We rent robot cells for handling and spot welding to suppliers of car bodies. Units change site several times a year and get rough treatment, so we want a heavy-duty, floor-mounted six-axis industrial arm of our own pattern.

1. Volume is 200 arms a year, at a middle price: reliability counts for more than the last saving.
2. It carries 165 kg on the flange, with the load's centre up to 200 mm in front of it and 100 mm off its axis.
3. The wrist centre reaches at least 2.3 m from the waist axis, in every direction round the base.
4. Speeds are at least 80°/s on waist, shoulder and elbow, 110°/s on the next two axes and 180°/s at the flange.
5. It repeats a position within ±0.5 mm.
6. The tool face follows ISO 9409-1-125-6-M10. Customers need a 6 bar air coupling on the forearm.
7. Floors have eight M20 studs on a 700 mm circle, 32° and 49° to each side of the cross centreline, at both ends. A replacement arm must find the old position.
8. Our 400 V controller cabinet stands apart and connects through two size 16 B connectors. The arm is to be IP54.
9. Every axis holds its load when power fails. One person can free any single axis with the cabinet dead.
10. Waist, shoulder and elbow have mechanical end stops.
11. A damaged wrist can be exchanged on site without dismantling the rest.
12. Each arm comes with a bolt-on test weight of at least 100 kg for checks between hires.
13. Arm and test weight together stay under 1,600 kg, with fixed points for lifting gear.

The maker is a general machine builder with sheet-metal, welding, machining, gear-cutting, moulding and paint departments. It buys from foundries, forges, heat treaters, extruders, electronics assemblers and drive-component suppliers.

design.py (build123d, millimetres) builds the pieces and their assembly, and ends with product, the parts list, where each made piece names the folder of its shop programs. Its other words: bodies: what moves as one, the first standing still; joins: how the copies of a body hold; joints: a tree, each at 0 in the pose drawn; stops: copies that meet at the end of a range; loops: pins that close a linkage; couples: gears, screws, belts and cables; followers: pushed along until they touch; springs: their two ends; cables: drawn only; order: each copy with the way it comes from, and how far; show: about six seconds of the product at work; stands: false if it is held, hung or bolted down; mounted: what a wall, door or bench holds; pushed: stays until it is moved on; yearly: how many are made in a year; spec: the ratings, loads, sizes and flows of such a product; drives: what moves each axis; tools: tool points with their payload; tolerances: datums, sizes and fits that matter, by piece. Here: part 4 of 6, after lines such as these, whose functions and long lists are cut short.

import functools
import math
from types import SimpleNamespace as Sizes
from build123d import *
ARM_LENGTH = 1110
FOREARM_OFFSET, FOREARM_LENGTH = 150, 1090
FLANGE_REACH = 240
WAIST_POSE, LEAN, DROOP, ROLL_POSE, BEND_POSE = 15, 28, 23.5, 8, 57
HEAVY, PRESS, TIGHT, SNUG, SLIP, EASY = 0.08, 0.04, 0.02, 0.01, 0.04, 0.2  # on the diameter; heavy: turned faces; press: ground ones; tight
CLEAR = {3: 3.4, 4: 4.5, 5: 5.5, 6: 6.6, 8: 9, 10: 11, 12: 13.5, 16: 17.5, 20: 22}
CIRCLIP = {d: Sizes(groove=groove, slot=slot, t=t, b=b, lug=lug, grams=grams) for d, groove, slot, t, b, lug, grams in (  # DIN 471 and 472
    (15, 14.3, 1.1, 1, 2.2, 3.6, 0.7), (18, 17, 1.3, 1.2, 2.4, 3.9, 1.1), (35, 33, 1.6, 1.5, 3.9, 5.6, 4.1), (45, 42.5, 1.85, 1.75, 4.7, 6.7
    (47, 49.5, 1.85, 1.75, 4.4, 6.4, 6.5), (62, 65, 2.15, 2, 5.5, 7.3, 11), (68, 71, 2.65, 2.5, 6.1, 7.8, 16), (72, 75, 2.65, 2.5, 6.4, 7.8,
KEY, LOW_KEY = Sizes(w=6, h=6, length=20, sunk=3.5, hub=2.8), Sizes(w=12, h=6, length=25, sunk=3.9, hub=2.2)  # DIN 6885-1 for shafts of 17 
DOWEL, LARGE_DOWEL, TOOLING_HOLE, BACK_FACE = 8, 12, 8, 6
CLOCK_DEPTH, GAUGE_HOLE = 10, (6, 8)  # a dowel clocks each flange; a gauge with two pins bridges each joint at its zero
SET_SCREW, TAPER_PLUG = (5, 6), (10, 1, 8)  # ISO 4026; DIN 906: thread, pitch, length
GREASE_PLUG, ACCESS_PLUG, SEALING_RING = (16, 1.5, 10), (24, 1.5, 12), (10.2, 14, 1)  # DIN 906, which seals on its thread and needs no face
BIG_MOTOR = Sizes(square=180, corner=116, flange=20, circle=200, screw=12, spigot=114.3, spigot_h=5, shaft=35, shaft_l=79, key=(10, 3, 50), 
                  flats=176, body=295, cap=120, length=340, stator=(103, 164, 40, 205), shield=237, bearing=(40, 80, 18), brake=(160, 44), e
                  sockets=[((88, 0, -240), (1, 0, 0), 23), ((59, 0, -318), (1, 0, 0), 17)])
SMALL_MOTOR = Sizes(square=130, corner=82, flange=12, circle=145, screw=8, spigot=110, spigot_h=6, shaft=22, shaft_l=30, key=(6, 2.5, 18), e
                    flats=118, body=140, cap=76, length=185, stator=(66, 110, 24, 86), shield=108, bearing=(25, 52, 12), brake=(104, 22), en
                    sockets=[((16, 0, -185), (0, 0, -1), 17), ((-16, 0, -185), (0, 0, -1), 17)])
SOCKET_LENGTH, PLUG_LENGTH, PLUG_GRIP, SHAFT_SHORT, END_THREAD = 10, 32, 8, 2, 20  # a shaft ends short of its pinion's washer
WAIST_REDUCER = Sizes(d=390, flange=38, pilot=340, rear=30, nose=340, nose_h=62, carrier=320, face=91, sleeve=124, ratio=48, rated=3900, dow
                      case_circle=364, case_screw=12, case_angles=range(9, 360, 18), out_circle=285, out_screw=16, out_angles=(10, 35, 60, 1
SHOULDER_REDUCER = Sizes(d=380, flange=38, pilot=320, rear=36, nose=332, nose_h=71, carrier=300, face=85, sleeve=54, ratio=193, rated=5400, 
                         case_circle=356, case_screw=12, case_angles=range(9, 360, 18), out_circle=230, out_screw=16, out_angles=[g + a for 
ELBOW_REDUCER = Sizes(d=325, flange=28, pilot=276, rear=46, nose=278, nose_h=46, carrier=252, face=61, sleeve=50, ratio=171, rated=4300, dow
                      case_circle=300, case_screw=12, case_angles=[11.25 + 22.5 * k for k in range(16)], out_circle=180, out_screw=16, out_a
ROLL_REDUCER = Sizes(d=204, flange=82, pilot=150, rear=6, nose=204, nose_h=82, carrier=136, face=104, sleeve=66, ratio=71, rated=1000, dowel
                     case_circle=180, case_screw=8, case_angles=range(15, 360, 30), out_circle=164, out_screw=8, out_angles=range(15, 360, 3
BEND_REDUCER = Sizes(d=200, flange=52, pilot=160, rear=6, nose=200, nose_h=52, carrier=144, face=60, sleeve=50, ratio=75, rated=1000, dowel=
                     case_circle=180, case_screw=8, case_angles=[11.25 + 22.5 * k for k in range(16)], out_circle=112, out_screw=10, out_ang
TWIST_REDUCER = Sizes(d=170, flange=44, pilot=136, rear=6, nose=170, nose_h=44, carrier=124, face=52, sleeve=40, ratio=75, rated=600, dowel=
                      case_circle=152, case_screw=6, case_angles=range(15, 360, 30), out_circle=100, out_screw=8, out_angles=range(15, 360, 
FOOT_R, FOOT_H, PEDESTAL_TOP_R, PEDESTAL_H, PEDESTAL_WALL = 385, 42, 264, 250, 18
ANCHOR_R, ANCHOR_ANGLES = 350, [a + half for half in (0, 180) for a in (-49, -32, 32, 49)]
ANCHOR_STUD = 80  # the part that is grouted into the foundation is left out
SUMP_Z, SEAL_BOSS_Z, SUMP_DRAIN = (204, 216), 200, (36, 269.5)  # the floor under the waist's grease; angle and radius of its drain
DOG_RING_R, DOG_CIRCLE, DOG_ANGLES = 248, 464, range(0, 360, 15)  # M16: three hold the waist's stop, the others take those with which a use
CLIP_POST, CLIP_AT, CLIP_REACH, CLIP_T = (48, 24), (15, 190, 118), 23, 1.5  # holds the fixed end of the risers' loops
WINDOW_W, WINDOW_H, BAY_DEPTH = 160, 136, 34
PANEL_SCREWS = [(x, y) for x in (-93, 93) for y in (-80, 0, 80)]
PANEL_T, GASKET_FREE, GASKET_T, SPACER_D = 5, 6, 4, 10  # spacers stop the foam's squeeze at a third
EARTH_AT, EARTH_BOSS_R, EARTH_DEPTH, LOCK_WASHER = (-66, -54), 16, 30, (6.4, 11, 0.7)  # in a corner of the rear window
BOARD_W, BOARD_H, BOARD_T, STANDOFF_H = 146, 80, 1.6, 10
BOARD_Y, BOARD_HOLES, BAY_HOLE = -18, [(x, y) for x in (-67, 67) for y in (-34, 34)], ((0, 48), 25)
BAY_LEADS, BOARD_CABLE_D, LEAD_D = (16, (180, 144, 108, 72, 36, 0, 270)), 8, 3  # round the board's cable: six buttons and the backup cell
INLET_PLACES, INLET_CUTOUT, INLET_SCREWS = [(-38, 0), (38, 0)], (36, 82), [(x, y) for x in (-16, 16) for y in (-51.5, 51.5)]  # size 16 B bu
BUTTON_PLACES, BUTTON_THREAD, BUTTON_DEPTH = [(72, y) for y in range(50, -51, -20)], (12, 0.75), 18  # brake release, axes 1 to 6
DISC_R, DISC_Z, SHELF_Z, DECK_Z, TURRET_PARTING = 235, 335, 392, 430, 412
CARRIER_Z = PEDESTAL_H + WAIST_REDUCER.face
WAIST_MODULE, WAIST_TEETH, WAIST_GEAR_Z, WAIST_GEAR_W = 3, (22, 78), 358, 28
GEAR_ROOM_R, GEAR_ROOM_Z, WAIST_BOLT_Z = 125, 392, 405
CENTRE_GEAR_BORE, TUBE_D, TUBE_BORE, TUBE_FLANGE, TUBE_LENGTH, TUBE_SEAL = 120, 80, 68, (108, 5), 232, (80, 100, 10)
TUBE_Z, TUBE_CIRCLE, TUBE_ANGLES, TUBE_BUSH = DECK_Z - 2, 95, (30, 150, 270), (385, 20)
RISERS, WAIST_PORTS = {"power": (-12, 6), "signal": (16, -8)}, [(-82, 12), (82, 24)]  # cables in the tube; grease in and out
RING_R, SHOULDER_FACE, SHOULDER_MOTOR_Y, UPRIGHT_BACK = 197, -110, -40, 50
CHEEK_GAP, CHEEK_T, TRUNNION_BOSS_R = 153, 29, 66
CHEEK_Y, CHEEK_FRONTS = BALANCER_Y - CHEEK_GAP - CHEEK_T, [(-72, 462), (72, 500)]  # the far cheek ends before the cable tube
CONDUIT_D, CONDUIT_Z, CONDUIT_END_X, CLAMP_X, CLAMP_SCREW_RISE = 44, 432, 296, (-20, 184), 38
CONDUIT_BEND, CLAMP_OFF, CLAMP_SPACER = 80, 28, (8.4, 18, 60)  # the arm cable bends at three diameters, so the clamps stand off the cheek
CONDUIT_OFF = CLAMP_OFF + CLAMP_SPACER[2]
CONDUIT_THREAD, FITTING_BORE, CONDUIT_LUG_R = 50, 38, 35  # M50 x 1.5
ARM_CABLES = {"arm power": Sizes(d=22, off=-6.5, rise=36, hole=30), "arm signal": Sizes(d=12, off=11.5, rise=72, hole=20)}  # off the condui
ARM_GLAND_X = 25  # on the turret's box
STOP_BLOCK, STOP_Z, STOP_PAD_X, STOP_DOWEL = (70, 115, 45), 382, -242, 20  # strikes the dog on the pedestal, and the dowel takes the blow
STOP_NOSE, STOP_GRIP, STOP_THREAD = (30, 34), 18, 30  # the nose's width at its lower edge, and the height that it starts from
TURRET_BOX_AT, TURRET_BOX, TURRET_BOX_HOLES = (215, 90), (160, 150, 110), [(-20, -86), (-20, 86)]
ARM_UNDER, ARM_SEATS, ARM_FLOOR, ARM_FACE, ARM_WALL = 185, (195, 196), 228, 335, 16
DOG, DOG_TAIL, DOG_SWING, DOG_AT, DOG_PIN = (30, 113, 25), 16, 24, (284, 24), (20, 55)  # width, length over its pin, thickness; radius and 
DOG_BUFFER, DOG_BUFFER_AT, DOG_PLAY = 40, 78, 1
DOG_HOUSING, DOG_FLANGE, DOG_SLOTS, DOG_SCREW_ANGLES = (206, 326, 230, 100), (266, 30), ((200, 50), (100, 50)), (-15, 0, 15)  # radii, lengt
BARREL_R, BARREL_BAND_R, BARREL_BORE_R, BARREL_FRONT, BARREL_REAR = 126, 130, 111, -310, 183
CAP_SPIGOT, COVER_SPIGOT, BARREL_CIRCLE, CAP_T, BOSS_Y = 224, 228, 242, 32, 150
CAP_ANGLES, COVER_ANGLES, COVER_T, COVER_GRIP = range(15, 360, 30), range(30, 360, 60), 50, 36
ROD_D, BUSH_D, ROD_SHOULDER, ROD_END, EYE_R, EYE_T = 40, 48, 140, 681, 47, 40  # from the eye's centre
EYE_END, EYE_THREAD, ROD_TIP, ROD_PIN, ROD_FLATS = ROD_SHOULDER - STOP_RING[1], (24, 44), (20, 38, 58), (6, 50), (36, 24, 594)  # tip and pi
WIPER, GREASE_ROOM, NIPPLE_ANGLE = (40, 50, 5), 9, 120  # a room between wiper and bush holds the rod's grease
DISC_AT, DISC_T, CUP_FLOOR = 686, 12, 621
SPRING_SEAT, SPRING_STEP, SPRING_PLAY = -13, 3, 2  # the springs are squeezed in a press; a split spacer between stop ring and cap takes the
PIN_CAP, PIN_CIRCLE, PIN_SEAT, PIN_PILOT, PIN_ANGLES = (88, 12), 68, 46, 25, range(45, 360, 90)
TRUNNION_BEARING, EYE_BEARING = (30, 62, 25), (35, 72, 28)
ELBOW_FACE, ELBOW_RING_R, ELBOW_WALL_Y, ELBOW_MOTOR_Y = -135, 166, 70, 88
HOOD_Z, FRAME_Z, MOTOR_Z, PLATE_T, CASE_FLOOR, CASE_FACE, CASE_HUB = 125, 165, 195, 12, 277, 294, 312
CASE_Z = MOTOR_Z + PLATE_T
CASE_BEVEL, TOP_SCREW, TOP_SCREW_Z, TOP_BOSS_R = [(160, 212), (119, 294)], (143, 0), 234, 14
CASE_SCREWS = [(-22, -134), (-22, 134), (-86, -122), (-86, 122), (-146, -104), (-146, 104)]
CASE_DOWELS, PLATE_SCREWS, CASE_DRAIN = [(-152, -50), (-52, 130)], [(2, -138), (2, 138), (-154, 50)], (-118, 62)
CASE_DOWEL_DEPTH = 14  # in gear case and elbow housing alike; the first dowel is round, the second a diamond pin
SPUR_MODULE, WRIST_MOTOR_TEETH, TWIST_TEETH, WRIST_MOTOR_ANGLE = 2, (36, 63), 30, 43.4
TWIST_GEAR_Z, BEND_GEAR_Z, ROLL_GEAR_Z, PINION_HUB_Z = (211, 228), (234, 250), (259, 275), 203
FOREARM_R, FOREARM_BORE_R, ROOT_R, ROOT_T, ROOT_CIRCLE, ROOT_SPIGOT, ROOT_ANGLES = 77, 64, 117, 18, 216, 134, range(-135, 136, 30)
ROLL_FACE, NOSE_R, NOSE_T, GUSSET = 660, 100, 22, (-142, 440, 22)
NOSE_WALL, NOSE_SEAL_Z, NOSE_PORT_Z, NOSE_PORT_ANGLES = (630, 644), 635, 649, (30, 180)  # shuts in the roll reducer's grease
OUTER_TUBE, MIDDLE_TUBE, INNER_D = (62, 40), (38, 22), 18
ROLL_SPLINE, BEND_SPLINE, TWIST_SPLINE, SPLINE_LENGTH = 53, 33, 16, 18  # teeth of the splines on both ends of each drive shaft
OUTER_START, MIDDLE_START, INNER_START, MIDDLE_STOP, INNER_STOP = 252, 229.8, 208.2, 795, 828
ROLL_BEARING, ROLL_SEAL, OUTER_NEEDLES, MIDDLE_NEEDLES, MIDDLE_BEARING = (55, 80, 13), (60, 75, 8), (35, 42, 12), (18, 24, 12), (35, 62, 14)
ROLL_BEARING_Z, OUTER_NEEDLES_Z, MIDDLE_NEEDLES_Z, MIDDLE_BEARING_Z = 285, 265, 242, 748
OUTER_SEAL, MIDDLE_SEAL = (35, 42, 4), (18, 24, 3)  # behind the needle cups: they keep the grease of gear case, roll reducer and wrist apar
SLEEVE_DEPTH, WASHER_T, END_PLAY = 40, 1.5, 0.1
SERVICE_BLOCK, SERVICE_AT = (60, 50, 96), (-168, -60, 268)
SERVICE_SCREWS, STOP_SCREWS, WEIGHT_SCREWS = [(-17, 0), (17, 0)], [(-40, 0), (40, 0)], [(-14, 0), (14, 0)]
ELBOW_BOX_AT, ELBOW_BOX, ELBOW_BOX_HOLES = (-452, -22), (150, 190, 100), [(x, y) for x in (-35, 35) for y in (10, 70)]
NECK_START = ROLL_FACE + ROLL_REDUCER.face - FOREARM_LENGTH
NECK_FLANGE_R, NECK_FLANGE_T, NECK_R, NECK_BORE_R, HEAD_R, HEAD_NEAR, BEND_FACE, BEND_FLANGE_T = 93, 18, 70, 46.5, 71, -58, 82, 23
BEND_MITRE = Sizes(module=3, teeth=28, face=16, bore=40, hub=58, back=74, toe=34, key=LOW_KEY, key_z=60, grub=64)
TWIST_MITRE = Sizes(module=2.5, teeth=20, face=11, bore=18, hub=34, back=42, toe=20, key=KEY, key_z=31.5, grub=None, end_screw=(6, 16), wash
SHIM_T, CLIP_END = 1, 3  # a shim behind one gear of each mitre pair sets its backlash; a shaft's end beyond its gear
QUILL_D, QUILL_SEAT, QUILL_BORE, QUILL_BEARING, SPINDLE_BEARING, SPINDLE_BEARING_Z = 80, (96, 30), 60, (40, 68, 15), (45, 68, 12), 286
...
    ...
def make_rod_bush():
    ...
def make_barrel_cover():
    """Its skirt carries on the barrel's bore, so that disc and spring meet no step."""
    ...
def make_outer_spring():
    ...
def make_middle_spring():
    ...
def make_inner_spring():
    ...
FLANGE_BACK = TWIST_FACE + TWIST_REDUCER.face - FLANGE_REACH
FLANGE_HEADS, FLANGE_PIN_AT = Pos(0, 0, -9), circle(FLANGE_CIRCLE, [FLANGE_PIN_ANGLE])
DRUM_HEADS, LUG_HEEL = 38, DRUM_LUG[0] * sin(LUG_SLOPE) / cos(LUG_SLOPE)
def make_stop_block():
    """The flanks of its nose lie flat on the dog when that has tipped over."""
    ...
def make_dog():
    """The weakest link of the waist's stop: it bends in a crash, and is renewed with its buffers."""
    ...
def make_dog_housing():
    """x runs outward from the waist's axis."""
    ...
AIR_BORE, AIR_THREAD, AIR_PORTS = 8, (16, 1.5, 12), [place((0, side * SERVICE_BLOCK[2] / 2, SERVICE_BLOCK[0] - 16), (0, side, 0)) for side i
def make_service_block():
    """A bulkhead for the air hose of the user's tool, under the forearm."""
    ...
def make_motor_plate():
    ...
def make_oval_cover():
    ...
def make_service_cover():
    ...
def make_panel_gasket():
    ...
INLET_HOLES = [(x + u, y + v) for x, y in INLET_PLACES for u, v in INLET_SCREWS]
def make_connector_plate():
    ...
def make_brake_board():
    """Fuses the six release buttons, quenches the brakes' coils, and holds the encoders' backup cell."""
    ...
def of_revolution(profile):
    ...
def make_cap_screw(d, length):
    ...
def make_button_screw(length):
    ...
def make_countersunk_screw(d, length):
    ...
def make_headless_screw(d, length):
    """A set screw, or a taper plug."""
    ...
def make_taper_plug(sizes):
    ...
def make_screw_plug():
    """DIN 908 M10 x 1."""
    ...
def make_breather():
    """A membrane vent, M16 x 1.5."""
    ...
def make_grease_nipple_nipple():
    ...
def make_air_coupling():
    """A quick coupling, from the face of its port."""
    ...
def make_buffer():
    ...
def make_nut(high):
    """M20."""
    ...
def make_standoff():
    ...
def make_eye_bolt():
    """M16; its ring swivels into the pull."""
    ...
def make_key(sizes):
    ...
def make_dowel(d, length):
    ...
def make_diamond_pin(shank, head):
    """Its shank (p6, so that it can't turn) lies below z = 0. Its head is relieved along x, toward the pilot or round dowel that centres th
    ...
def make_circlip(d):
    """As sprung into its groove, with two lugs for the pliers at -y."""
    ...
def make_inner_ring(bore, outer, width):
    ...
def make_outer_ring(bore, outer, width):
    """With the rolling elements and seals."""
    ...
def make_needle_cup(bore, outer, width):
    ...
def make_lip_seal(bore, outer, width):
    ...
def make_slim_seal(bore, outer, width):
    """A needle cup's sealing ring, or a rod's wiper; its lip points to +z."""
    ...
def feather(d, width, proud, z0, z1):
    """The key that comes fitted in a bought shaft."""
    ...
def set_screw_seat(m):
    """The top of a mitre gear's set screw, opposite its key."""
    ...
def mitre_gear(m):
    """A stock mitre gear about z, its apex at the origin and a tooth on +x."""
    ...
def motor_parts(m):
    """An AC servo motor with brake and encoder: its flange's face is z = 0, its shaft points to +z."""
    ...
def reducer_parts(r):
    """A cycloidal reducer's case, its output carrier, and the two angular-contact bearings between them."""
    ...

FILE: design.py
def output_thread(r):
    return {16: 24, 10: 20, 8: 14}[r.out_screw]


def sunk_heads(r):
    """Where the case screws of a wrist reducer bear."""
    return r.flange - r.case_screw - 1


def crank_shaft(r, start, before=(), after=(), end=None, bore=0, socket=None, key=None, groove=None):
    """A reducer's input. socket: diameter, depth, and width and depth of the keyway in it, or the teeth of its spline; key: a feather on a stub; groove: a circlip's."""
    middle = (r.nose_h - r.rear) / 2
    steps = [*before, (r.sleeve, middle - 7.9), (r.sleeve + 12, middle + 7.9), (r.sleeve, end or r.nose_h), *after]
    with BuildPart() as shaft:
        revolved(chamfered(solid_shaft(steps, start)))
        if bore:
            revolved(tube(0, bore, start, steps[-1][1]), mode=Mode.SUBTRACT)
        if socket:
            revolved(tube(0, socket[0], start, start + socket[1]), mode=Mode.SUBTRACT)
            if r is ROLL_REDUCER:
                hub_spline(socket[2], start, start + socket[1])
            else:
                hub_keyway(socket[0], start, start + socket[1], *socket[2:])
        if key:
            feather(*key)
        if groove:
            circlip_groove(*groove, below=True)
    return shaft.part


def make_waist_input():
    z = WAIST_GEAR_Z - PEDESTAL_H
    return crank_shaft(WAIST_REDUCER, -WAIST_REDUCER.rear, after=[(CENTRE_GEAR_BORE, z + WAIST_GEAR_W)], end=z, bore=TUBE_D + 6, key=(CENTRE_GEAR_BORE, 10, 3, z + 2, z + WAIST_GEAR_W - 2))


def motor_input(r, gap):
    return crank_shaft(r, 10 - gap, socket=(BIG_MOTOR.shaft + 0.02, BIG_MOTOR.shaft_l - 8, 10, 3.3))


def make_roll_input():
    return crank_shaft(ROLL_REDUCER, -ROLL_REDUCER.rear, bore=MIDDLE_TUBE[0] + 4, socket=(spline_bore(ROLL_SPLINE), SLEEVE_DEPTH + 1, ROLL_SPLINE))


def mitre_input(r, m, apex):
    """The input of a wrist reducer, with a stub for the mitre gear whose apex lies so far behind the reducer's face."""
    key = (m.bore, m.key.w, m.key.h - m.key.sunk, m.key_z - apex - m.key.length / 2, m.key_z - apex + m.key.length / 2)
    return crank_shaft(r, m.toe - apex + (1 if m.grub else -CLIP_END), before=[(m.bore, m.back - apex)], key=key, groove=None if m.grub else (m.bore, m.toe - apex))


@functools.cache
def make_plug(d, angled=False):
    """A keyed round plug with its coupling nut, from the socket's mouth."""
    r = d / 2 + 2.5
    with BuildPart() as plug:
        revolved([(d / 2, -PLUG_GRIP), (r, -PLUG_GRIP), (r, 4), (r - 1.5, 5), (r - 1.5, 17 if angled else PLUG_LENGTH - PLUG_GRIP, 2), (0, 17 if angled else PLUG_LENGTH - PLUG_GRIP), (0, 0), (d / 2, 0)])
        if angled:
            revolved(tube(0, 14, 0, 22), PLUG_SNOUT * Pos(0, 0, -22))
    return plug.part


PLUG_SNOUT = place((22, 0, 9), (1, 0, 0))


def make_inlet():
    """A 16 B bulkhead housing with its insert and two locking levers."""
    w, h = INLET_CUTOUT
    with BuildPart() as inlet:
        with BuildSketch():
            RectangleRounded(45, 115, 4)
            with Locations(*INLET_SCREWS):
                Circle(CLEAR[4] / 2, mode=Mode.SUBTRACT)
        extrude(amount=5)
        with BuildSketch():
            RectangleRounded(43, 93, 4)
        extrude(amount=29)
        with BuildSketch(Plane.XY.offset(29)):
            RectangleRounded(w - 2, h - 4, 2)
        extrude(amount=-14, mode=Mode.SUBTRACT)
        with BuildSketch():
            RectangleRounded(w - 2, h - 4, 2)
        extrude(amount=-18)
        with Locations((0, -28, 20), (0, 28, 20)):
            Box(51, 16, 8)
    return inlet.part


def make_release_button():
    """Its cap lies under a guard ring, so that a knock can't press it."""
    r = BUTTON_THREAD[0] / 2
    return of_revolution([(0, -BUTTON_DEPTH), (r - 1, -BUTTON_DEPTH), (r - 1, -10), (r, -9), (r, 0), (r + 1.5, 0), (r + 1.5, 4, 1), (r - 1, 4), (r - 1, 2), (0, 2.5)])


def make_earth_lug():
    with BuildPart() as lug:
        revolved(tube(6.4, 12, 0, 1))
        revolved(tube(0, 5, -8.5, 0), LUG_MOUTH)
    return lug.part


LUG_MOUTH = place((14, 0, 2.5), (1, 0, 0))


def grommet(d, length, rim, cables):
    """A slit rubber bush below z = 0, with a rim above; cables: their places and diameters."""
    with BuildPart() as bush:
        revolved(solid_shaft([(d, 0)] + [(d + 5, rim)] * bool(rim), -length))
        for spot, size in cables:
            revolved(tube(0, size, -length, rim), Pos(*spot), Mode.SUBTRACT)
    return bush.part


GLAND_LENGTH, BOX_WALL, BOX_FLOOR = 22, 4, 12
TURRET_PORTS = {"power": ((-80, -50, 82), (-1, 0, 0), 26), "signal": ((-80, -50, 38), (-1, 0, 0), 16), **{name: ((ARM_GLAND_X, -75, c.rise), NEAR, c.d) for name, c in ARM_CABLES.items()},
                "1 power": ((-50, 75, 75), FAR, 14), "1 encoder": ((10, 75, 75), FAR, 8), "2 power": ((-50, 75, 35), FAR, 14), "2 encoder": ((10, 75, 35), FAR, 8)}
ELBOW_PORTS = {**{name: ((*spot, 0), (0, 0, -1), c.d) for (name, c), spot in zip(ARM_CABLES.items(), ((48, -54), (18, -74)))},
               "3 power": ((-14, -60, 0), (0, 0, -1), 14), "3 encoder": ((-45, -60, 0), (0, 0, -1), 8),
               "4 power": ((-50, 95, 80), FAR, 10), "4 encoder": ((-20, 95, 80), FAR, 7), "5 power": ((-50, 95, 25), FAR, 10), "5 encoder": ((-20, 95, 25), FAR, 7),
               "6 power": ((-50, 95, 52), FAR, 10), "6 encoder": ((-20, 95, 52), FAR, 7)}


def terminal_box(sizes, ports, ribs=()):
    """A die-cast box with its lid, cable glands and terminal strip."""
    w, h, high = sizes
    with BuildPart() as box:
        with BuildSketch():
            RectangleRounded(w, h, 16)
        extrude(amount=high)
        fillet(box.edges().group_by(Axis.Z)[-1], 6)
        for y in ribs:
            with Locations((0, y, high)):
                Box(w - 40, 8, 8)
        for at, out, d in ports.values():
            revolved([(0, -2), (d / 2 + 7, -2), (d / 2 + 7, 6), (d / 2 + 5, 6), (d / 2 + 5, GLAND_LENGTH, 3), (0, GLAND_LENGTH)], place(at, out))
        with BuildSketch(Plane.XY.offset(BOX_FLOOR)):
            RectangleRounded(w - 2 * BOX_WALL, h - 2 * BOX_WALL, 12)
        extrude(amount=high - BOX_FLOOR - BOX_WALL, mode=Mode.SUBTRACT)
        with Locations((10, 0, 24)):
            Box(w - 70, 40, 26)
        for at, out, d in ports.values():
            revolved(tube(0, d + 1, -1 - (BOX_FLOOR if out[2] else BOX_WALL), GLAND_LENGTH + 1), place(at, out), Mode.SUBTRACT)
    return box.part


def make_turret_box():
    with BuildPart() as box:
        add(terminal_box(TURRET_BOX, TURRET_PORTS))
        with BuildSketch():
            with Locations(*TURRET_BOX_HOLES):
                RectangleRounded(30, 26, 6)
                Circle(CLEAR[8] / 2, mode=Mode.SUBTRACT)
        extrude(amount=6)
    return box.part


def make_elbow_box():
    with BuildPart() as box:
        add(terminal_box(ELBOW_BOX, ELBOW_PORTS, (-60, 0, 60)))
        tapped(FLIP, [(x, -y) for x, y in ELBOW_BOX_HOLES], 6, 9)
    return box.part


ELBOW_SOCKET = (3, 23)  # along the straight end


def make_conduit_elbow():
    """A swept bend from the cheek's face; the conduit comes from -x."""
    mouth, rise, (floor, end) = place((-CONDUIT_BEND, 0, CONDUIT_OFF), (-1, 0, 0)), CONDUIT_OFF - CONDUIT_BEND, ELBOW_SOCKET
    with BuildPart() as elbow:
        revolved(stepped([(CONDUIT_THREAD, 0), (CONDUIT_THREAD + 6, rise)], -CHEEK_T) + stepped([(FITTING_BORE, rise)], -CHEEK_T)[::-1])
        with BuildSketch(Plane.XY.offset(rise)) as section:
            Circle(CONDUIT_D / 2)
            Circle(FITTING_BORE / 2, mode=Mode.SUBTRACT)
        revolve(section.sketch, Axis((-CONDUIT_BEND, 0, rise), (0, -1, 0)), 90)
        revolved(stepped([(CONDUIT_D + 7, end)], 0) + stepped([(FITTING_BORE, floor), (CONDUIT_D + 1, end)], 0)[::-1], mouth)
    return elbow.part


FITTING_THREAD, FITTING_MOUTH = 15, 36


def make_conduit_fitting():
    """Straight, from the face of the elbow's wall."""
    with BuildPart() as fitting:
        revolved(stepped([(CONDUIT_THREAD, 0), (CONDUIT_THREAD + 6, FITTING_MOUTH)], -FITTING_THREAD) + stepped([(FITTING_BORE, 10), (CONDUIT_D + 1, FITTING_MOUTH)], -FITTING_THREAD)[::-1])
    return fitting.part


def make_conduit_clamp():
    """A band clamp, from its spacer's face; its screw sits above the conduit."""
    r = CONDUIT_D / 2
    with BuildPart() as clamp:
        revolved(tube(2 * r, 2 * r + 4, -8, 8), place((0, 0, CLAMP_OFF), (1, 0, 0)))
        with Locations((0, -6, 0)):
            Box(15.6, CLAMP_SCREW_RISE + 16, 4.5, align=(Align.CENTER, Align.MIN, Align.MIN))
        holes(Pos(0, 0, 4.5), [(0, CLAMP_SCREW_RISE)], CLEAR[8], 6)
    return clamp.part


def make_riser_clip(d):
    """A P-clip for a cable that runs along y, beside its screw."""
    axis = place((CLIP_REACH, 0, d / 2 + CLIP_T), (0, 1, 0))
    with BuildPart() as clip:
        revolved(tube(0, d + 2 * CLIP_T, -8, 8), axis)
        with Locations((-7, 0, 0)):
            Box(CLIP_REACH + 6, 15.6, 2 * CLIP_T, align=(Align.MIN, Align.CENTER, Align.MIN))
        revolved(tube(0, d, -9, 9), axis, Mode.SUBTRACT)
        holes(Pos(0, 0, 2 * CLIP_T), [(0, 0)], CLEAR[6], 4)
    return clip.part


# ================================================================ how the gears stand in mesh
WAIST_ROTOR = WAIST_MOTOR * spin(90 - mesh(0, *WAIST_TEETH[::-1], 90))
ROLL_SHAFT = BEND_SHAFT = FORE * spin(ROLL_POSE + 90)
TWIST_SHAFT = FORE * spin(ROLL_POSE - 90)
WRIST_MOUNTS = [FORE * Pos(*centre, MOTOR_Z) for centre in WRIST_MOTORS]
WRIST_ROTORS = [WRIST_MOUNTS[0] * spin(mesh(ROLL_POSE + 90, *WRIST_MOTOR_TEETH[::-1], -WRIST_MOTOR_ANGLE)),
                WRIST_MOUNTS[1] * spin(mesh(ROLL_POSE + 90, *WRIST_MOTOR_TEETH[::-1], WRIST_MOTOR_ANGLE)),
                WRIST_MOUNTS[2] * spin(mesh(ROLL_POSE - 90, TWIST_TEETH, TWIST_TEETH, 180))]
BEND_INPUT = WRIST * place((0, 0, 0), FAR, (0, 0, -1)) * spin(180 / BEND_MITRE.teeth)
CROSS_PHASES = [180 - BEND_POSE + 180 / TWIST_MITRE.teeth]
for _ in range(2):
    CROSS_PHASES.append(mesh(CROSS_PHASES[-1], CROSS_TEETH, CROSS_TEETH, 0))
FIRST_CROSS, IDLER, LAST_CROSS = (HAND * axis * spin(phase) for axis, phase in zip(CROSS_AXES, CROSS_PHASES))
TWIST_INPUT = HAND * place((0, 0, CROSS_SPAN), (0, 0, 1), NEAR) * spin(180 / TWIST_MITRE.teeth - CROSS_PHASES[2])
CROSS_SHAFTS, TOOL = [FIRST_CROSS, LAST_CROSS], HAND * Pos(0, 0, FLANGE_REACH)

BIG_MOUNTS = [WAIST_MOTOR, SHOULDER_MOTOR, FORE * ELBOW_MOTOR]
BIG_ROTORS = [WAIST_ROTOR, *BIG_MOUNTS[1:]]
WAIST_UNIT, SHOULDER_UNIT, ELBOW_UNIT, ROLL_UNIT = BASE * WAIST_SEAT, SHOULDER_SEAT, FORE * ELBOW_SEAT, FORE * Pos(0, 0, ROLL_FACE)
BEND_UNIT, TWIST_UNIT = WRIST * BEND_SEAT, HAND * TWIST_SEAT
SHOULDER_GAP, ELBOW_GAP = SHOULDER_MOTOR_Y - SHOULDER_FACE, ELBOW_MOTOR_Y - ELBOW_FACE
PANELS, BOARD = [BASE * FRONT_PANEL, BASE * REAR_PANEL], BASE * FRONT_PANEL * Pos(0, BOARD_Y, STANDOFF_H - BAY_DEPTH)
INLETS = [PANELS[1] * Pos(*at, GASKET_T + PANEL_T) for at in INLET_PLACES]
BUTTONS = [PANELS[1] * Pos(*at, GASKET_T + PANEL_T) for at in BUTTON_PLACES]
EYE, CRANK_PIN, BRACKET = ROD * place((0, 0, 0), FAR, (0, 0, 1)), ARM * CRANK_FACE, HAND * BEAM_FACE
CHEEK = place((0, CHEEK_Y, CONDUIT_Z), NEAR)
EARTH, BAY = PANELS[1] * Pos(*EARTH_AT, -EARTH_DEPTH) * spin(37), PANELS[0] * Pos(*BAY_HOLE[0], -BAY_DEPTH)
DOG_UNIT, BARREL_CAP = BASE * DOG_SEAT, BALANCER * Pos(0, 0, BARREL_FRONT)
BUFFERS = [*SHOULDER_BUFFERS, *[ARM * face for face in ELBOW_BUFFERS]]
PINION_ENDS = [rotor * Pos(0, 0, m.shaft_l + SHAFT_SHORT) for m, rotors in ((BIG_MOTOR, [WAIST_ROTOR]), (SMALL_MOTOR, WRIST_ROTORS)) for rotor in rotors]
BEND_SPINDLE, TWIST_SPINDLE = (shaft * Pos(0, 0, FOREARM_LENGTH) * FLIP for shaft in (BEND_SHAFT, TWIST_SHAFT))
BEND_MITRES, TWIST_MITRES = [BEND_SPINDLE, BEND_INPUT], [TWIST_SPINDLE, *CROSS_SHAFTS, TWIST_INPUT]
SET_SCREWS, CROSS_ENDS = [p * set_screw_seat(BEND_MITRE) for p in BEND_MITRES], [axis * Pos(0, 0, CROSS_GEAR_Y[1]) for axis in CROSS_SHAFTS]
SMALL_ENDS, CLIPS = [*PINION_ENDS[1:], *CROSS_ENDS], [BASE * face for face in CLIP_SEATS]
MITRE_ENDS = [axis * Pos(0, 0, TWIST_MITRE.toe) * FLIP for axis in CROSS_SHAFTS]


def sockets(mount, m):
    return [mount * place(at, out) * Pos(0, 0, SOCKET_LENGTH) for at, out, _ in m.sockets]


POWER_PLUGS, ENCODER_PLUGS = zip(*(sockets(mount, BIG_MOTOR) for mount in BIG_MOUNTS))
TWIST_PLUGS = sockets(WRIST_MOUNTS[2], SMALL_MOTOR)
ANGLED_PLUGS = [socket * spin(turn) for mount, turn in zip(WRIST_MOUNTS, (-125, 125)) for socket in sockets(mount, SMALL_MOTOR)]


def at_each(frame, spots, z=0):
    return [frame * Pos(*spot, z) for spot in spots]


def case_ring(frame, r, z):
    return at_each(frame, circle(r.case_circle, r.case_angles), z)


def output_ring(frame, r, z):
    return at_each(frame, circle(r.out_circle, r.out_angles), z)


def motor_ring(mounts, m):
    return [p for mount in mounts for p in at_each(mount * FLIP, circle(m.circle, range(45, 360, 90)), m.flange)]


TAPER_PLUGS = [*at_each(Location(), WAIST_PORTS, DECK_Z), FORE * ELBOW_DRAIN, *[FORE * port for port in (*CASE_PORTS, *NOSE_PORTS)], WRIST * HEAD_PORT, *[HAND * port for port in HAND_PORTS], BASE * WAIST_DRAIN]
WRIST_PLUGS = [WRIST * NECK_PLUG, *at_each(HAND * CHEEK_FACE, COVER_PLUGS, OVAL_T)]
# Each clocking dowel: the piece that it is pressed into, and its place, whose z leaves that piece and whose x is radial
CLOCKING = {label: (host, face * Pos(*spots[0])) for label, host, face, spots in (
    ("waist case", "Pedestal", WAIST_UNIT, case_dowel(WAIST_REDUCER)),
    ("waist output", "Turret", Pos(0, 0, CARRIER_Z) * FLIP, output_dowel(WAIST_REDUCER)),
    ("shoulder case", "Turret", SHOULDER_UNIT, case_dowel(SHOULDER_REDUCER)),
    ("shoulder output", "Lower arm", ARM * Pos(0, 0, ARM_SEATS[0]) * FLIP, output_dowel(SHOULDER_REDUCER)),
    ("elbow output", "Lower arm", ARM * Pos(ARM_LENGTH, 0, ARM_SEATS[1]) * FLIP, output_dowel(ELBOW_REDUCER)),
    ("elbow case", "Elbow housing", ELBOW_UNIT, case_dowel(ELBOW_REDUCER)),
    ("forearm root", "Gear case", FORE * ROOT_FACE, circle(ROOT_CIRCLE, [0])),
    ("roll case", "Forearm", ROLL_UNIT, case_dowel(ROLL_REDUCER)),
    ("roll output", "Wrist housing", WRIST * NECK_SEAT, output_dowel(ROLL_REDUCER)),
    ("bend case", "Wrist housing", BEND_UNIT, case_dowel(BEND_REDUCER)),
    ("bend output", "Wrist bracket", BRACKET * Pos(0, 0, BEND_FACE + BEND_REDUCER.face - BRACKET_Y) * FLIP, output_dowel(BEND_REDUCER)),
    ("twist case", "Tilting body", TWIST_UNIT, case_dowel(TWIST_REDUCER)),
    ("twist output", "Tool flange", TOOL * Pos(0, 0, FLANGE_BACK) * FLIP, output_dowel(TWIST_REDUCER)))}
CASE_DIAMOND = FORE * place((*CASE_DOWELS[1], CASE_Z), (0, 0, -1), Vector(CASE_DOWELS[0]) - Vector(CASE_DOWELS[1]))
# Socket cap screws to ISO 4762, grade 12.9: thread, length and places. All but the earth screw are set with thread locker, which also seals those that open into grease.
SCREWS = {
    "Waist case screw": (12, 65, case_ring(WAIST_UNIT, WAIST_REDUCER, WAIST_REDUCER.flange)),
    "Waist output screw": (16, 85, output_ring(Location(), WAIST_REDUCER, WAIST_BOLT_Z)),
    "Shoulder case screw": (12, 60, case_ring(SHOULDER_UNIT, SHOULDER_REDUCER, SHOULDER_REDUCER.flange)),
    "Shoulder output screw": (16, 55, output_ring(ARM, SHOULDER_REDUCER, ARM_FLOOR)),
    "Elbow case screw": (12, 50, case_ring(ELBOW_UNIT, ELBOW_REDUCER, ELBOW_REDUCER.flange)),
    "Elbow output screw": (16, 55, output_ring(ARM * Pos(ARM_LENGTH, 0), ELBOW_REDUCER, ARM_FLOOR)),
    "Tube screw": (5, 12, at_each(Location(), circle(TUBE_CIRCLE, TUBE_ANGLES), TUBE_Z + TUBE_FLANGE[1])),
    "Earth screw": (6, 10, [EARTH * Pos(0, 0, 1 + LOCK_WASHER[2])]),
    "Main motor screw": (12, 35, motor_ring(BIG_MOUNTS, BIG_MOTOR)),
    "Wrist motor screw": (8, 22, motor_ring(WRIST_MOUNTS, SMALL_MOTOR)),
    "Pin screw": (8, 20, [p for face in (*CHEEK_FACES, CRANK_PIN) for p in at_each(face, circle(PIN_CIRCLE, PIN_ANGLES), PIN_CAP[1] - 8)]),
    "Barrel cap screw": (8, 40, at_each(BALANCER * BARREL_ENDS[0], circle(BARREL_CIRCLE, CAP_ANGLES), CAP_T - 9)),
    "Barrel cover screw": (8, 50, at_each(BALANCER * BARREL_ENDS[1], circle(BARREL_CIRCLE, COVER_ANGLES), COVER_GRIP)),
    "Gear case screw": (12, 110, at_each(FORE, CASE_SCREWS, CASE_FACE - 15)),
    "Top case screw": (12, 60, at_each(FORE, [TOP_SCREW], TOP_SCREW_Z)),
    "Forearm screw": (10, 35, at_each(FORE, circle(ROOT_CIRCLE, ROOT_ANGLES), CASE_FACE + ROOT_T)),
    "Roll case screw": (8, 35, case_ring(ROLL_UNIT * FLIP, ROLL_REDUCER, NOSE_T)),
    "Roll output screw": (8, 30, output_ring(WRIST, ROLL_REDUCER, NECK_START + NECK_FLANGE_T)),
    "Bend case screw": (8, 55, case_ring(BEND_UNIT, BEND_REDUCER, sunk_heads(BEND_REDUCER))),
    "Twist case screw": (6, 45, case_ring(TWIST_UNIT, TWIST_REDUCER, sunk_heads(TWIST_REDUCER))),
    "Bend output screw": (10, 30, output_ring(BRACKET * BRACKET_HEADS, BEND_REDUCER, 0)),
    "Bracket screw": (12, 35, at_each(BRACKET * BRACKET_HEADS, BRACKET_SCREWS)),

    "Flange screw": (8, 25, output_ring(TOOL * FLANGE_HEADS, TWIST_REDUCER, 0)),
    "Drum screw": (10, 50, at_each(TOOL, circle(FLANGE_CIRCLE, DRUM_ANGLES), DRUM_HEADS)),
    "Lower drum screw": (12, 70, at_each(TOOL * Pos(LOWER_OFFSET, 0), LOWER_SCREWS, DRUM_END + LOWER_DRUM[1] - 18)),
    "Trim screw": (8, 30, [p for flat in DRUM_FLATS for p in at_each(TOOL * flat, WEIGHT_SCREWS, WEIGHT_GRIP)]),
    "Stop screw": (16, 45, at_each(STOP_SEAT, STOP_SCREWS, STOP_GRIP)),
    "Dog screw": (16, 55, at_each(DOG_UNIT, circle(DOG_CIRCLE, DOG_SCREW_ANGLES), DOG_FLANGE[1])),
    "Service block screw": (6, 45, at_each(FORE * SERVICE_SEAT, SERVICE_SCREWS, SERVICE_BLOCK[0] - 26)),
    "Turret box screw": (8, 20, at_each(TURRET_BOX_SEAT, TURRET_BOX_HOLES, 6)),
    "Elbow box screw": (6, 25, at_each(FORE * ELBOW_BOX_SEAT * FLIP, [(x, -y) for x, y in ELBOW_BOX_HOLES], ELBOW_MOTOR_Y - 1 - ELBOW_WALL_Y)),
    "Clamp screw": (8, 80, at_each(CHEEK, [(x, CLAMP_SCREW_RISE) for x in CLAMP_X], CLAMP_SPACER[2] + 4.5)),
    "Arm clamp screw": (8, 20, [ARM * clamp * Pos(0, CLAMP_SCREW_RISE, 4.5) for clamp in ARM_CLAMPS]),
    "Clip screw": (6, 16, [clip * Pos(0, 0, 2 * CLIP_T) for clip in CLIPS]),
    "Inlet screw": (4, 10, at_each(PANELS[1], INLET_HOLES, GASKET_T + PANEL_T + 5)),
    "Board screw": (3, 6, at_each(BOARD, BOARD_HOLES, BOARD_T)),
}
# Rolling bearings: designation, sizes and places
BEARINGS = {  # a ball bearing with both rings pressed has the larger clearance, C3 or C4 of ISO 5753-1, which its fits take up
    "Trunnion bearing": ("sealed spherical roller bearing BS2-2206-2RS", TRUNNION_BEARING, [face * Pos(0, 0, TRUNNION_FACE - TRUNNION_BEARING[2]) for face in CHEEK_FACES]),
    "Eye bearing": ("sealed spherical roller bearing BS2-2207-2RS", EYE_BEARING, [EYE * Pos(0, 0, -EYE_BEARING[2] / 2)]),
    "Roll bearing": ("ball bearing 61911-2RS C3", ROLL_BEARING, [FORE * Pos(0, 0, ROLL_BEARING_Z)]),
    "Bend shaft bearing": ("ball bearing 6007-2RS", MIDDLE_BEARING, [FORE * Pos(0, 0, MIDDLE_BEARING_Z)]),
    "Quill bearing": ("ball bearing 6008-2RS", QUILL_BEARING, [BEND_SPINDLE * Pos(0, 0, QUILL_Z)]),
    "Spindle bearing": ("ball bearing 61909-2RS", SPINDLE_BEARING, [BEND_SPINDLE * Pos(0, 0, SPINDLE_BEARING_Z - SPINDLE_BEARING[2])]),
    "Cross bearing": ("angular-contact ball bearing 7005 A, for pairing with light preload", CROSS_BEARING, [axis * Pos(0, 0, y) for axis in CROSS_SHAFTS for y in CROSS_BEARINGS]),
    "Hub bearing": ("ball bearing 61912-2RS C3", HUB_BEARING, [FIRST_CROSS * Pos(0, 0, -CHEEK_FLOOR - HUB_BEARING[2])]),
    "Idler bearing": ("ball bearing 6202-2RS C4", IDLER_BEARING, [IDLER * Pos(0, 0, IDLER_BEARING_Y)]),
}
KEYS = [TWIST_SPINDLE * key_seat(TWIST_MITRE.bore, TWIST_MITRE.key_z), *[axis * key_seat(*k) for axis in CROSS_SHAFTS for k in ((TWIST_MITRE.bore, TWIST_MITRE.key_z), (CROSS_END, CROSS_KEY))]]
BEND_KEY = BEND_SPINDLE * key_seat(BEND_MITRE.bore, BEND_MITRE.key_z, LOW_KEY)


def copies(part, places):
    return [p * part for p in places]


def screws(name):
    d, length, places = SCREWS[name]
    return copies(make_cap_screw(d, length), places)


def rings(name, make):
    _, sizes, places = BEARINGS[name]
    return copies(make(*sizes), places)


def under(frame, z, d):
    """The place of a circlip that bears on a face at z from below."""
    return frame * Pos(0, 0, z - CIRCLIP[d].t)


if __name__ == "__main__":
    big, small = motor_parts(BIG_MOTOR), motor_parts(SMALL_MOTOR)
    waist, shoulder, elbow, roll, bend, twist = (reducer_parts(r) for r in (WAIST_REDUCER, SHOULDER_REDUCER, ELBOW_REDUCER, ROLL_REDUCER, BEND_REDUCER, TWIST_REDUCER))
    bend_mitre, twist_mitre = mitre_gear(BEND_MITRE), mitre_gear(TWIST_MITRE)
    cheek_grommets = [face * grommet(c.hole, CHEEK_T, 3, [((0, 0), c.d)]) for face, c in zip(CHEEK_PASSES, ARM_CABLES.values())]
    assembly = Compound(children=[
        BASE * make_pedestal(),  # Pedestal-1
        *copies(of_revolution(chamfered(tube(0, 20, -ANCHOR_STUD, 0))), at_each(BASE, circle(2 * ANCHOR_R, ANCHOR_ANGLES), ANCHOR_STUD)),  # Anchor stud
        *copies(make_nut(18), at_each(BASE, circle(2 * ANCHOR_R, ANCHOR_ANGLES), FOOT_H + 1)),  # Anchor nut
        *copies(of_revolution(tube(21, 37, 0, 3)), at_each(BASE, circle(2 * ANCHOR_R, ANCHOR_ANGLES), FOOT_H - 2)),  # Anchor washer
        *copies(make_panel_gasket(), PANELS),  # Panel gasket
        *copies(of_revolution(tube(6.4, SPACER_D, 0, GASKET_T)), [p for panel in PANELS for p in at_each(panel, PANEL_SCREWS)]),  # Panel spacer
        *copies(make_diamond_pin(CLOCK_DEPTH, CLOCK_DEPTH), [p for _, p in CLOCKING.values()]),  # Clocking dowel
        CLIPS[0] * make_riser_clip(TURRET_PORTS["power"][2]),  # Power clip-1
        CLIPS[1] * make_riser_clip(TURRET_PORTS["signal"][2]),  # Signal clip-1
        *screws("Clip screw"),  # Clip screw
        EARTH * make_earth_lug(),  # Earth lug-1
        EARTH * Pos(0, 0, 1) * of_revolution(tube(*LOCK_WASHER[:2], 0, LOCK_WASHER[2])),  # Lock washer-1
        *screws("Earth screw"),  # Earth screw
        BAY * grommet(BAY_HOLE[1], PEDESTAL_WALL, 2, [((0, 0), BOARD_CABLE_D), *[(spot, LEAD_D) for spot in circle(*BAY_LEADS)]]),  # Bay grommet-1
        PANELS[0] * Pos(0, 0, GASKET_T) * make_service_cover(),  # Service cover-1
        PANELS[1] * Pos(0, 0, GASKET_T) * make_connector_plate(),  # Connector plate-1
        *copies(make_button_screw(16), [p for panel in PANELS for p in at_each(panel, PANEL_SCREWS, GASKET_T + PANEL_T)]),  # Panel screw
        INLETS[0] * make_inlet(),  # Power inlet-1
        INLETS[1] * make_inlet(),  # Signal inlet-1
        *screws("Inlet screw"),  # Inlet screw
        *copies(make_release_button(), BUTTONS),  # Release button
        BOARD * make_brake_board(),  # Brake board-1
        *copies(make_standoff(), at_each(BOARD, BOARD_HOLES, -STANDOFF_H)),  # Standoff
        *screws("Board screw"),  # Board screw
        WAIST_UNIT * waist.case,  # Waist reducer case-1
        *copies(waist.bearing, [WAIST_UNIT * p for p in waist.bearings]),  # Waist main bearing
        WAIST_SEAT * waist.carrier,  # Waist reducer carrier-1
        WAIST_SEAT * make_waist_input(),  # Waist reducer input-1
        *screws("Waist case screw"),  # Waist case screw
        Pos(0, 0, WAIST_GEAR_Z) * make_centre_gear(),  # Centre gear-1
        BASE * Pos(0, 0, SUMP_Z[1] - TUBE_SEAL[2] - 1) * make_lip_seal(*TUBE_SEAL),  # Tube seal-1
        Location() * make_turret(),  # Turret-1
        *screws("Waist output screw"),  # Waist output screw
        Pos(0, 0, TUBE_Z) * make_cable_tube(),  # Cable tube-1
        *screws("Tube screw"),  # Tube screw
        Pos(0, 0, sum(TUBE_BUSH)) * grommet(TUBE_BORE, TUBE_BUSH[1], 0, [(spot, TURRET_PORTS[name][2]) for name, spot in RISERS.items()]),  # Tube grommet-1
        cheek_grommets[0],  # Cheek grommet-1
        cheek_grommets[1],  # Signal grommet-1
        *copies(make_taper_plug(TAPER_PLUG), TAPER_PLUGS),  # Taper plug
        WAIST_ROTOR * make_waist_pinion(),  # Waist pinion-1
        PINION_ENDS[0] * make_large_end_washer(),  # Large end washer-1
        PINION_ENDS[0] * Pos(0, 0, BIG_MOTOR.washer[1]) * make_countersunk_screw(*BIG_MOTOR.end_screw),  # Large end screw-1
        *copies(big.housing, BIG_MOUNTS),  # Main motor housing
        *copies(big.stator, BIG_MOUNTS),  # Main motor stator
        *copies(big.rotor, BIG_ROTORS),  # Main motor rotor
        *copies(big.bearing, [mount * p for mount in BIG_MOUNTS for p in big.bearings]),  # Main motor bearing
        *copies(big.brake, BIG_MOUNTS),  # Main motor brake
        *copies(big.encoder, BIG_MOUNTS),  # Main motor encoder
        *screws("Main motor screw"),  # Main motor screw
        *copies(make_plug(23), POWER_PLUGS),  # Power plug
        *copies(make_plug(17), [*ENCODER_PLUGS, *TWIST_PLUGS]),  # Straight plug
        *copies(make_plug(17, True), ANGLED_PLUGS),  # Angled plug
        STOP_SEAT * make_stop_block(),  # Stop block-1
        STOP_SEAT * Pos(0, 0, -STOP_DOWEL) * make_dowel(STOP_DOWEL + SNUG, 2 * STOP_DOWEL),  # Stop dowel-1
        *screws("Stop screw"),  # Stop screw
        DOG_UNIT * make_dog_housing(),  # Dog housing-1
        DOG_UNIT * DOG_AXIS * spin(DOG_SWING) * make_dog(),  # Dog-1
        *copies(make_dowel(DOG_PIN[0] + PRESS, DOG_PIN[1]), [DOG_UNIT * face * FLIP for face in DOG_PINS]),  # Dog pin
        *copies(of_revolution(tube(DOG_PIN[0] + PRESS, DOG_BUFFER, -DOG_PLAY, DOG[2] + DOG_PLAY)), [DOG_UNIT * axis for axis in DOG_BUFFERS]),  # Dog buffer
        *screws("Dog screw"),  # Dog screw
        *copies(make_buffer(), BUFFERS),  # Buffer
        EYE_BOLT_SEAT * make_eye_bolt(),  # Eye bolt-1
        DRAIN_SEAT * make_taper_plug(GREASE_PLUG),  # Drain plug-1
        TURRET_BOX_SEAT * make_turret_box(),  # Turret terminal box-1
        *screws("Turret box screw"),  # Turret box screw
        CHEEK * Pos(CONDUIT_END_X, 0) * make_conduit_elbow(),  # Conduit elbow-1
        *copies(of_revolution(tube(*CLAMP_SPACER[:2], 0, CLAMP_SPACER[2])), at_each(CHEEK, [(x, CLAMP_SCREW_RISE) for x in CLAMP_X])),  # Clamp spacer
        *copies(make_conduit_clamp(), [*at_each(CHEEK, [(x, 0) for x in CLAMP_X], CLAMP_SPACER[2]), *[ARM * clamp for clamp in ARM_CLAMPS]]),  # Conduit clamp
        *screws("Arm clamp screw"),  # Arm clamp screw
        *screws("Clamp screw"),  # Clamp screw
        SHOULDER_UNIT * shoulder.case,  # Shoulder reducer case-1
        *copies(shoulder.bearing, [SHOULDER_UNIT * p for p in shoulder.bearings]),  # Shoulder main bearing
        ARM * Pos(0, 0, -SHOULDER_FACE) * shoulder.carrier,  # Shoulder reducer carrier-1
        SHOULDER_UNIT * motor_input(SHOULDER_REDUCER, SHOULDER_GAP),  # Shoulder reducer input-1
        *screws("Shoulder case screw"),  # Shoulder case screw
        ARM * make_lower_arm(),  # Lower arm-1
        *screws("Shoulder output screw"),  # Shoulder output screw
        *screws("Elbow output screw"),  # Elbow output screw
        *copies(make_taper_plug(GREASE_PLUG), [*at_each(ARM, [(0, 0), (ARM_LENGTH, 0)], ARM_FLOOR + 18), BALANCER * BARREL_PLUG]),  # Grease plug
        BALANCER * BARREL_ENDS[1] * Pos(0, 0, COVER_T) * make_breather(),  # Breather-1
        BALANCER * make_balancer_barrel(),  # Balancer barrel-1
        BARREL_CAP * make_barrel_cap(),  # Barrel cap-1
        BARREL_CAP * Pos(0, 0, BUSH_Z) * make_rod_bush(),  # Rod bush-1
        BARREL_CAP * Pos(0, 0, WIPER_FLOOR) * FLIP * make_slim_seal(*WIPER),  # Rod wiper-1
        BARREL_CAP * NIPPLE_SEAT * make_grease_nipple_nipple(),  # Grease nipple-1
        BARREL_CAP * Pos(0, 0, SPRING_SEAT + SPRING_STEP) * make_spring_guide(),  # Spring guide-1
        BALANCER * BARREL_ENDS[1] * make_barrel_cover(),  # Barrel cover-1
        *screws("Barrel cap screw"),  # Barrel cap screw
        *screws("Barrel cover screw"),  # Barrel cover screw
        BALANCER * Pos(0, 0, BARREL_FRONT + SPRING_SEAT) * make_outer_spring(),  # Outer spring-1
        BALANCER * Pos(0, 0, BARREL_FRONT + SPRING_SEAT + SPRING_STEP) * make_middle_spring(),  # Middle spring-1
        BALANCER * Pos(0, 0, BARREL_FRONT + SPRING_SEAT + 2 * SPRING_STEP) * make_inner_spring(),  # Inner spring-1
        ROD * make_balancer_rod(),  # Balancer rod-1
        ROD * make_spring_disc(),  # Spring disc-1
        ROD * Pos(0, 0, CUP_FLOOR + 18) * make_nut(18),  # Preload nut-1
        ROD * Pos(0, 0, CUP_FLOOR + 36) * make_nut(10),  # Lock nut-1
        EYE * make_rod_eye(),  # Rod eye-1
        ROD * Pos(0, 0, EYE_END) * make_stop_ring(),  # Stop ring-1
        EYE * Pos(EYE_END - ROD_PIN[1], 0, -EYE_T / 2) * of_revolution(chamfered(tube(ROD_PIN[0] - 2.4, ROD_PIN[0], 0, EYE_T), 0.3)),  # Rod pin-1
        *rings("Eye bearing", make_inner_ring),  # Eye bearing inner ring
        *rings("Eye bearing", make_outer_ring),  # Eye bearing outer ring
        EYE * Pos(0, 0, EYE_BEARING[2] / 2) * make_circlip(72),  # Circlip 72-1
        CRANK_PIN * make_crank_pin(),  # Crank pin-1
        *copies(make_trunnion_pin(), CHEEK_FACES),  # Trunnion pin
        *rings("Trunnion bearing", make_inner_ring),  # Trunnion bearing inner ring
        *rings("Trunnion bearing", make_outer_ring),  # Trunnion bearing outer ring
        *screws("Pin screw"),  # Pin screw
        ELBOW_UNIT * elbow.case,  # Elbow reducer case-1
        *copies(elbow.bearing, [ELBOW_UNIT * p for p in elbow.bearings]),  # Elbow main bearing
        ARM * Pos(ARM_LENGTH, 0, -ELBOW_FACE) * elbow.carrier,  # Elbow reducer carrier-1
        BIG_MOUNTS[2] * Pos(0, 0, ELBOW_GAP) * motor_input(ELBOW_REDUCER, ELBOW_GAP),  # Elbow reducer input-1
        *screws("Elbow case screw"),  # Elbow case screw
        FORE * make_elbow_housing(),  # Elbow housing-1
        FORE * ELBOW_BOX_SEAT * make_elbow_box(),  # Elbow terminal box-1
        *screws("Elbow box screw"),  # Elbow box screw
        FORE * CONDUIT_SEAT * make_conduit_fitting(),  # Conduit fitting-1
        FORE * Pos(0, 0, MOTOR_Z) * make_motor_plate(),  # Motor plate-1

        FORE * Pos(*CASE_DOWELS[0], MOTOR_Z - CASE_DOWEL_DEPTH) * make_dowel(DOWEL, PLATE_T + 2 * CASE_DOWEL_DEPTH),  # Dowel-1
        CASE_DIAMOND * make_diamond_pin(CASE_DOWEL_DEPTH, PLATE_T + CASE_DOWEL_DEPTH),  # Diamond dowel-1
        *copies(make_countersunk_screw(8, 25), at_each(FORE * Pos(0, 0, MOTOR_Z + 0.2) * FLIP, [(x, -y) for x, y in PLATE_SCREWS])),  # Plate screw
        *copies(small.housing, WRIST_MOUNTS),  # Wrist motor housing
        *copies(small.stator, WRIST_MOUNTS),  # Wrist motor stator
        *copies(small.rotor, WRIST_ROTORS),  # Wrist motor rotor
        *copies(small.bearing, [mount * p for mount in WRIST_MOUNTS for p in small.bearings]),  # Wrist motor bearing
        *copies(small.brake, WRIST_MOUNTS),  # Wrist motor brake
        *copies(small.encoder, WRIST_MOUNTS),  # Wrist motor encoder
        *screws("Wrist motor screw"),  # Wrist motor screw
        WRIST_ROTORS[0] * make_roll_pinion(),  # Roll pinion-1
        WRIST_ROTORS[1] * make_bend_pinion(),  # Bend pinion-1
        WRIST_ROTORS[2] * make_twist_pinion(),  # Twist pinion-1
        *copies(make_small_end_washer(), SMALL_ENDS),  # Small end washer
        *copies(make_countersunk_screw(*SMALL_MOTOR.end_screw), [end * Pos(0, 0, SMALL_MOTOR.washer[1]) for end in SMALL_ENDS]),  # Small end screw
        FORE * make_gear_case(),  # Gear case-1
        *screws("Gear case screw"),  # Gear case screw
        *screws("Top case screw"),  # Top case screw
        FORE * SERVICE_SEAT * make_service_block(),  # Service block-1
        *screws("Service block screw"),  # Service block screw
        FORE * SERVICE_SEAT * AIR_PORTS[0] * make_air_coupling(),  # Air coupling-1
        *rings("Roll bearing", make_inner_ring),  # Roll bearing inner ring
        *rings("Roll bearing", make_outer_ring),  # Roll bearing outer ring
        under(FORE, ROLL_BEARING_Z, 80) * make_circlip(80),  # Circlip 80-1
        *copies(make_lip_seal(*ROLL_SEAL), [FORE * Pos(0, 0, CASE_HUB - 1) * FLIP, FORE * Pos(0, 0, NOSE_SEAL_Z)]),  # Roll seal
        ROLL_SHAFT * make_roll_shaft(),  # Roll shaft-1
        ROLL_SHAFT * Pos(0, 0, ROLL_GEAR_Z[0]) * make_roll_wheel(),  # Roll wheel-1
        under(ROLL_SHAFT, ROLL_GEAR_Z[0], 55) * make_circlip(55),  # Circlip 55-1
        FORE * Pos(0, 0, OUTER_NEEDLES_Z) * make_needle_cup(*OUTER_NEEDLES),  # Large needle bearing-1
        FORE * Pos(0, 0, OUTER_CUP[2]) * FLIP * make_slim_seal(*OUTER_SEAL),  # Large shaft seal-1
        *copies(make_slim_seal(*MIDDLE_SEAL), [FORE * Pos(0, 0, MIDDLE_CUPS[0][2]) * FLIP, FORE * Pos(0, 0, MIDDLE_CUPS[1][1])]),  # Small shaft seal
        BEND_SHAFT * make_bend_shaft(),  # Bend shaft-1
        BEND_SHAFT * Pos(0, 0, BEND_GEAR_Z[0]) * make_bend_wheel(),  # Bend wheel-1
        *rings("Bend shaft bearing", make_inner_ring),  # Bend shaft bearing inner ring
        *rings("Bend shaft bearing", make_outer_ring),  # Bend shaft bearing outer ring
        *copies(make_circlip(35), [under(BEND_SHAFT, BEND_GEAR_Z[0], 35), under(CRANK_PIN, EYE_SEAT - EYE_BEARING[2], 35), BEND_SHAFT * Pos(0, 0, MIDDLE_BEARING_Z + MIDDLE_BEARING[2])]),  # Circlip 35
        FORE * Pos(0, 0, MIDDLE_BEARING_Z + MIDDLE_BEARING[2]) * make_circlip(62),  # Circlip 62-1
        *copies(make_needle_cup(*MIDDLE_NEEDLES), [FORE * Pos(0, 0, z) for z in (MIDDLE_NEEDLES_Z, MIDDLE_STOP - MIDDLE_NEEDLES[2])]),  # Small needle bearing
        TWIST_SHAFT * make_twist_shaft(),  # Twist shaft-1
        TWIST_SHAFT * Pos(0, 0, TWIST_GEAR_Z[0]) * make_twist_wheel(),  # Twist wheel-1
        *copies(of_revolution(tube(INNER_D + 0.1, INNER_D + 10, 0, WASHER_T)), [FORE * Pos(0, 0, z) for z in (TWIST_GEAR_Z[1], MIDDLE_STOP + END_PLAY)]),  # Thrust washer
        *copies(make_circlip(18), [under(TWIST_SHAFT, TWIST_GEAR_Z[0], 18), TWIST_SHAFT * Pos(0, 0, INNER_CLIP_Z), *[under(p, TWIST_MITRE.toe, 18) for p in (TWIST_SPINDLE, TWIST_INPUT)]]),  # Circlip 18
        FORE * make_forearm(),  # Forearm-1
        *screws("Forearm screw"),  # Forearm screw
        ROLL_UNIT * roll.case,  # Roll reducer case-1
        *copies(roll.bearing, [ROLL_UNIT * p for p in roll.bearings]),  # Roll main bearing
        ROLL_UNIT * spin(ROLL_POSE) * roll.carrier,  # Roll reducer carrier-1
        ROLL_SHAFT * Pos(0, 0, ROLL_FACE) * make_roll_input(),  # Roll reducer input-1
        *screws("Roll case screw"),  # Roll case screw
        WRIST * make_wrist_housing(),  # Wrist housing-1
        *screws("Roll output screw"),  # Roll output screw
        WRIST * make_quill(),  # Quill-1
        *rings("Quill bearing", make_inner_ring),  # Quill bearing inner ring
        *rings("Quill bearing", make_outer_ring),  # Quill bearing outer ring
        BEND_SPINDLE * make_bend_spindle(),  # Bend spindle-1
        *rings("Spindle bearing", make_inner_ring),  # Spindle bearing inner ring
        *rings("Spindle bearing", make_outer_ring),  # Spindle bearing outer ring
        BEND_SPINDLE * Pos(0, 0, SPINDLE_BEARING_Z) * make_circlip(45),  # Circlip 45-1
        BEND_SPINDLE * Pos(0, 0, SPINDLE_BEARING_Z) * make_quill_spacer(),  # Quill spacer-1
        BEND_SPINDLE * Pos(0, 0, QUILL_CLIP_Z) * make_circlip(68),  # Circlip 68-1
        *copies(make_needle_cup(*SPINDLE_NEEDLES), [BEND_SPINDLE * Pos(0, 0, z) for _, z, _ in SPINDLE_CUPS]),  # Spindle needle bearing
        TWIST_SPINDLE * make_twist_spindle(),  # Twist spindle-1
        TWIST_SPINDLE * Pos(0, 0, HEAD_Z - WASHER_T) * of_revolution(tube(SPINDLE_NEEDLES[0] + 0.1, SPINDLE_NEEDLES[0] + 10, 0, WASHER_T)),  # Spindle washer-1
        TWIST_SPINDLE * Pos(0, 0, TWIST_MITRE.back) * make_needle_cup(*NEEDLE_THRUST),  # Needle thrust bearing-1
        BEND_KEY * make_key(LOW_KEY),  # Low key-1
        *copies(make_key(KEY), KEYS),  # Key
        BEND_SPINDLE * Pos(0, 0, BEND_MITRE.back) * of_revolution(tube(BEND_MITRE.bore + 0.1, 50, 0, SHIM_T)),  # Large shim-1
        *copies(of_revolution(tube(TWIST_MITRE.bore + 0.1, 25, 0, SHIM_T)), [axis * Pos(0, 0, TWIST_MITRE.back) for axis in CROSS_SHAFTS]),  # Small shim
        *copies(bend_mitre, BEND_MITRES),  # Bend mitre gear
        *copies(twist_mitre, TWIST_MITRES),  # Twist mitre gear
        *copies(make_mitre_washer(), MITRE_ENDS),  # Mitre washer
        *copies(make_countersunk_screw(*TWIST_MITRE.end_screw), [end * Pos(0, 0, TWIST_MITRE.washer[1]) for end in MITRE_ENDS]),  # Mitre screw
        HAND * ACCESS * make_taper_plug(ACCESS_PLUG),  # Access plug-1
        *copies(make_headless_screw(*SET_SCREW), SET_SCREWS),  # Set screw
        BEND_UNIT * bend.case,  # Bend reducer case-1
        *copies(bend.bearing, [BEND_UNIT * p for p in bend.bearings]),  # Bend main bearing
        BRACKET * Pos(0, 0, BEND_FACE - BRACKET_Y) * bend.carrier,  # Bend reducer carrier-1
        BEND_INPUT * Pos(0, 0, BEND_FACE) * mitre_input(BEND_REDUCER, BEND_MITRE, BEND_FACE),  # Bend reducer input-1
        *screws("Bend case screw"),  # Bend case screw
        *copies(make_cross_shaft(), CROSS_SHAFTS),  # Cross shaft
        *rings("Cross bearing", make_inner_ring),  # Cross bearing inner ring
        *rings("Cross bearing", make_outer_ring),  # Cross bearing outer ring
        *copies(make_inner_spacer(), [axis * Pos(0, 0, CROSS_BEARING_Y + CROSS_BEARING[2]) for axis in CROSS_SHAFTS]),  # Inner spacer
        *copies(make_outer_spacer(), [axis * Pos(0, 0, CROSS_BEARING_Y + CROSS_BEARING[2]) for axis in CROSS_SHAFTS]),  # Outer spacer
        *copies(make_circlip(47), [axis * Pos(0, 0, CROSS_SHOULDER) for axis in CROSS_SHAFTS]),  # Circlip 47
        *copies(make_cross_gear(), CROSS_SHAFTS),  # Cross gear
        HAND * make_tilting_body(),  # Tilting body-1
        FIRST_CROSS * Pos(0, 0, HUB_ROOT) * make_seal_sleeve(),  # Seal sleeve-1
        FIRST_CROSS * Pos(0, 0, HUB_SEAL_Y) * make_lip_seal(*HUB_SEAL),  # Hub seal-1
        *rings("Hub bearing", make_inner_ring),  # Hub bearing inner ring
        *rings("Hub bearing", make_outer_ring),  # Hub bearing outer ring
        IDLER * make_idler_pin(),  # Idler pin-1
        IDLER * make_idler(),  # Idler-1
        *rings("Idler bearing", make_inner_ring),  # Idler bearing inner ring
        *rings("Idler bearing", make_outer_ring),  # Idler bearing outer ring
        IDLER * Pos(0, 0, IDLER_BEARING_Y + IDLER_BEARING[2]) * make_circlip(15),  # Circlip 15-1
        HAND * CHEEK_FACE * make_oval_cover(),  # Oval cover-1
        *copies(make_countersunk_screw(5, 16), at_each(HAND * CHEEK_FACE, COVER_SCREWS, OVAL_T - 0.05)),  # Cover screw
        *copies(of_revolution(tube(*SEALING_RING[:2], 0, SEALING_RING[2])), WRIST_PLUGS),  # Sealing ring
        *copies(make_screw_plug(), [face * Pos(0, 0, SEALING_RING[2]) for face in WRIST_PLUGS]),  # Wrist plug
        BRACKET * make_wrist_bracket(),  # Wrist bracket-1
        *screws("Bend output screw"),  # Bend output screw
        *screws("Bracket screw"),  # Bracket screw
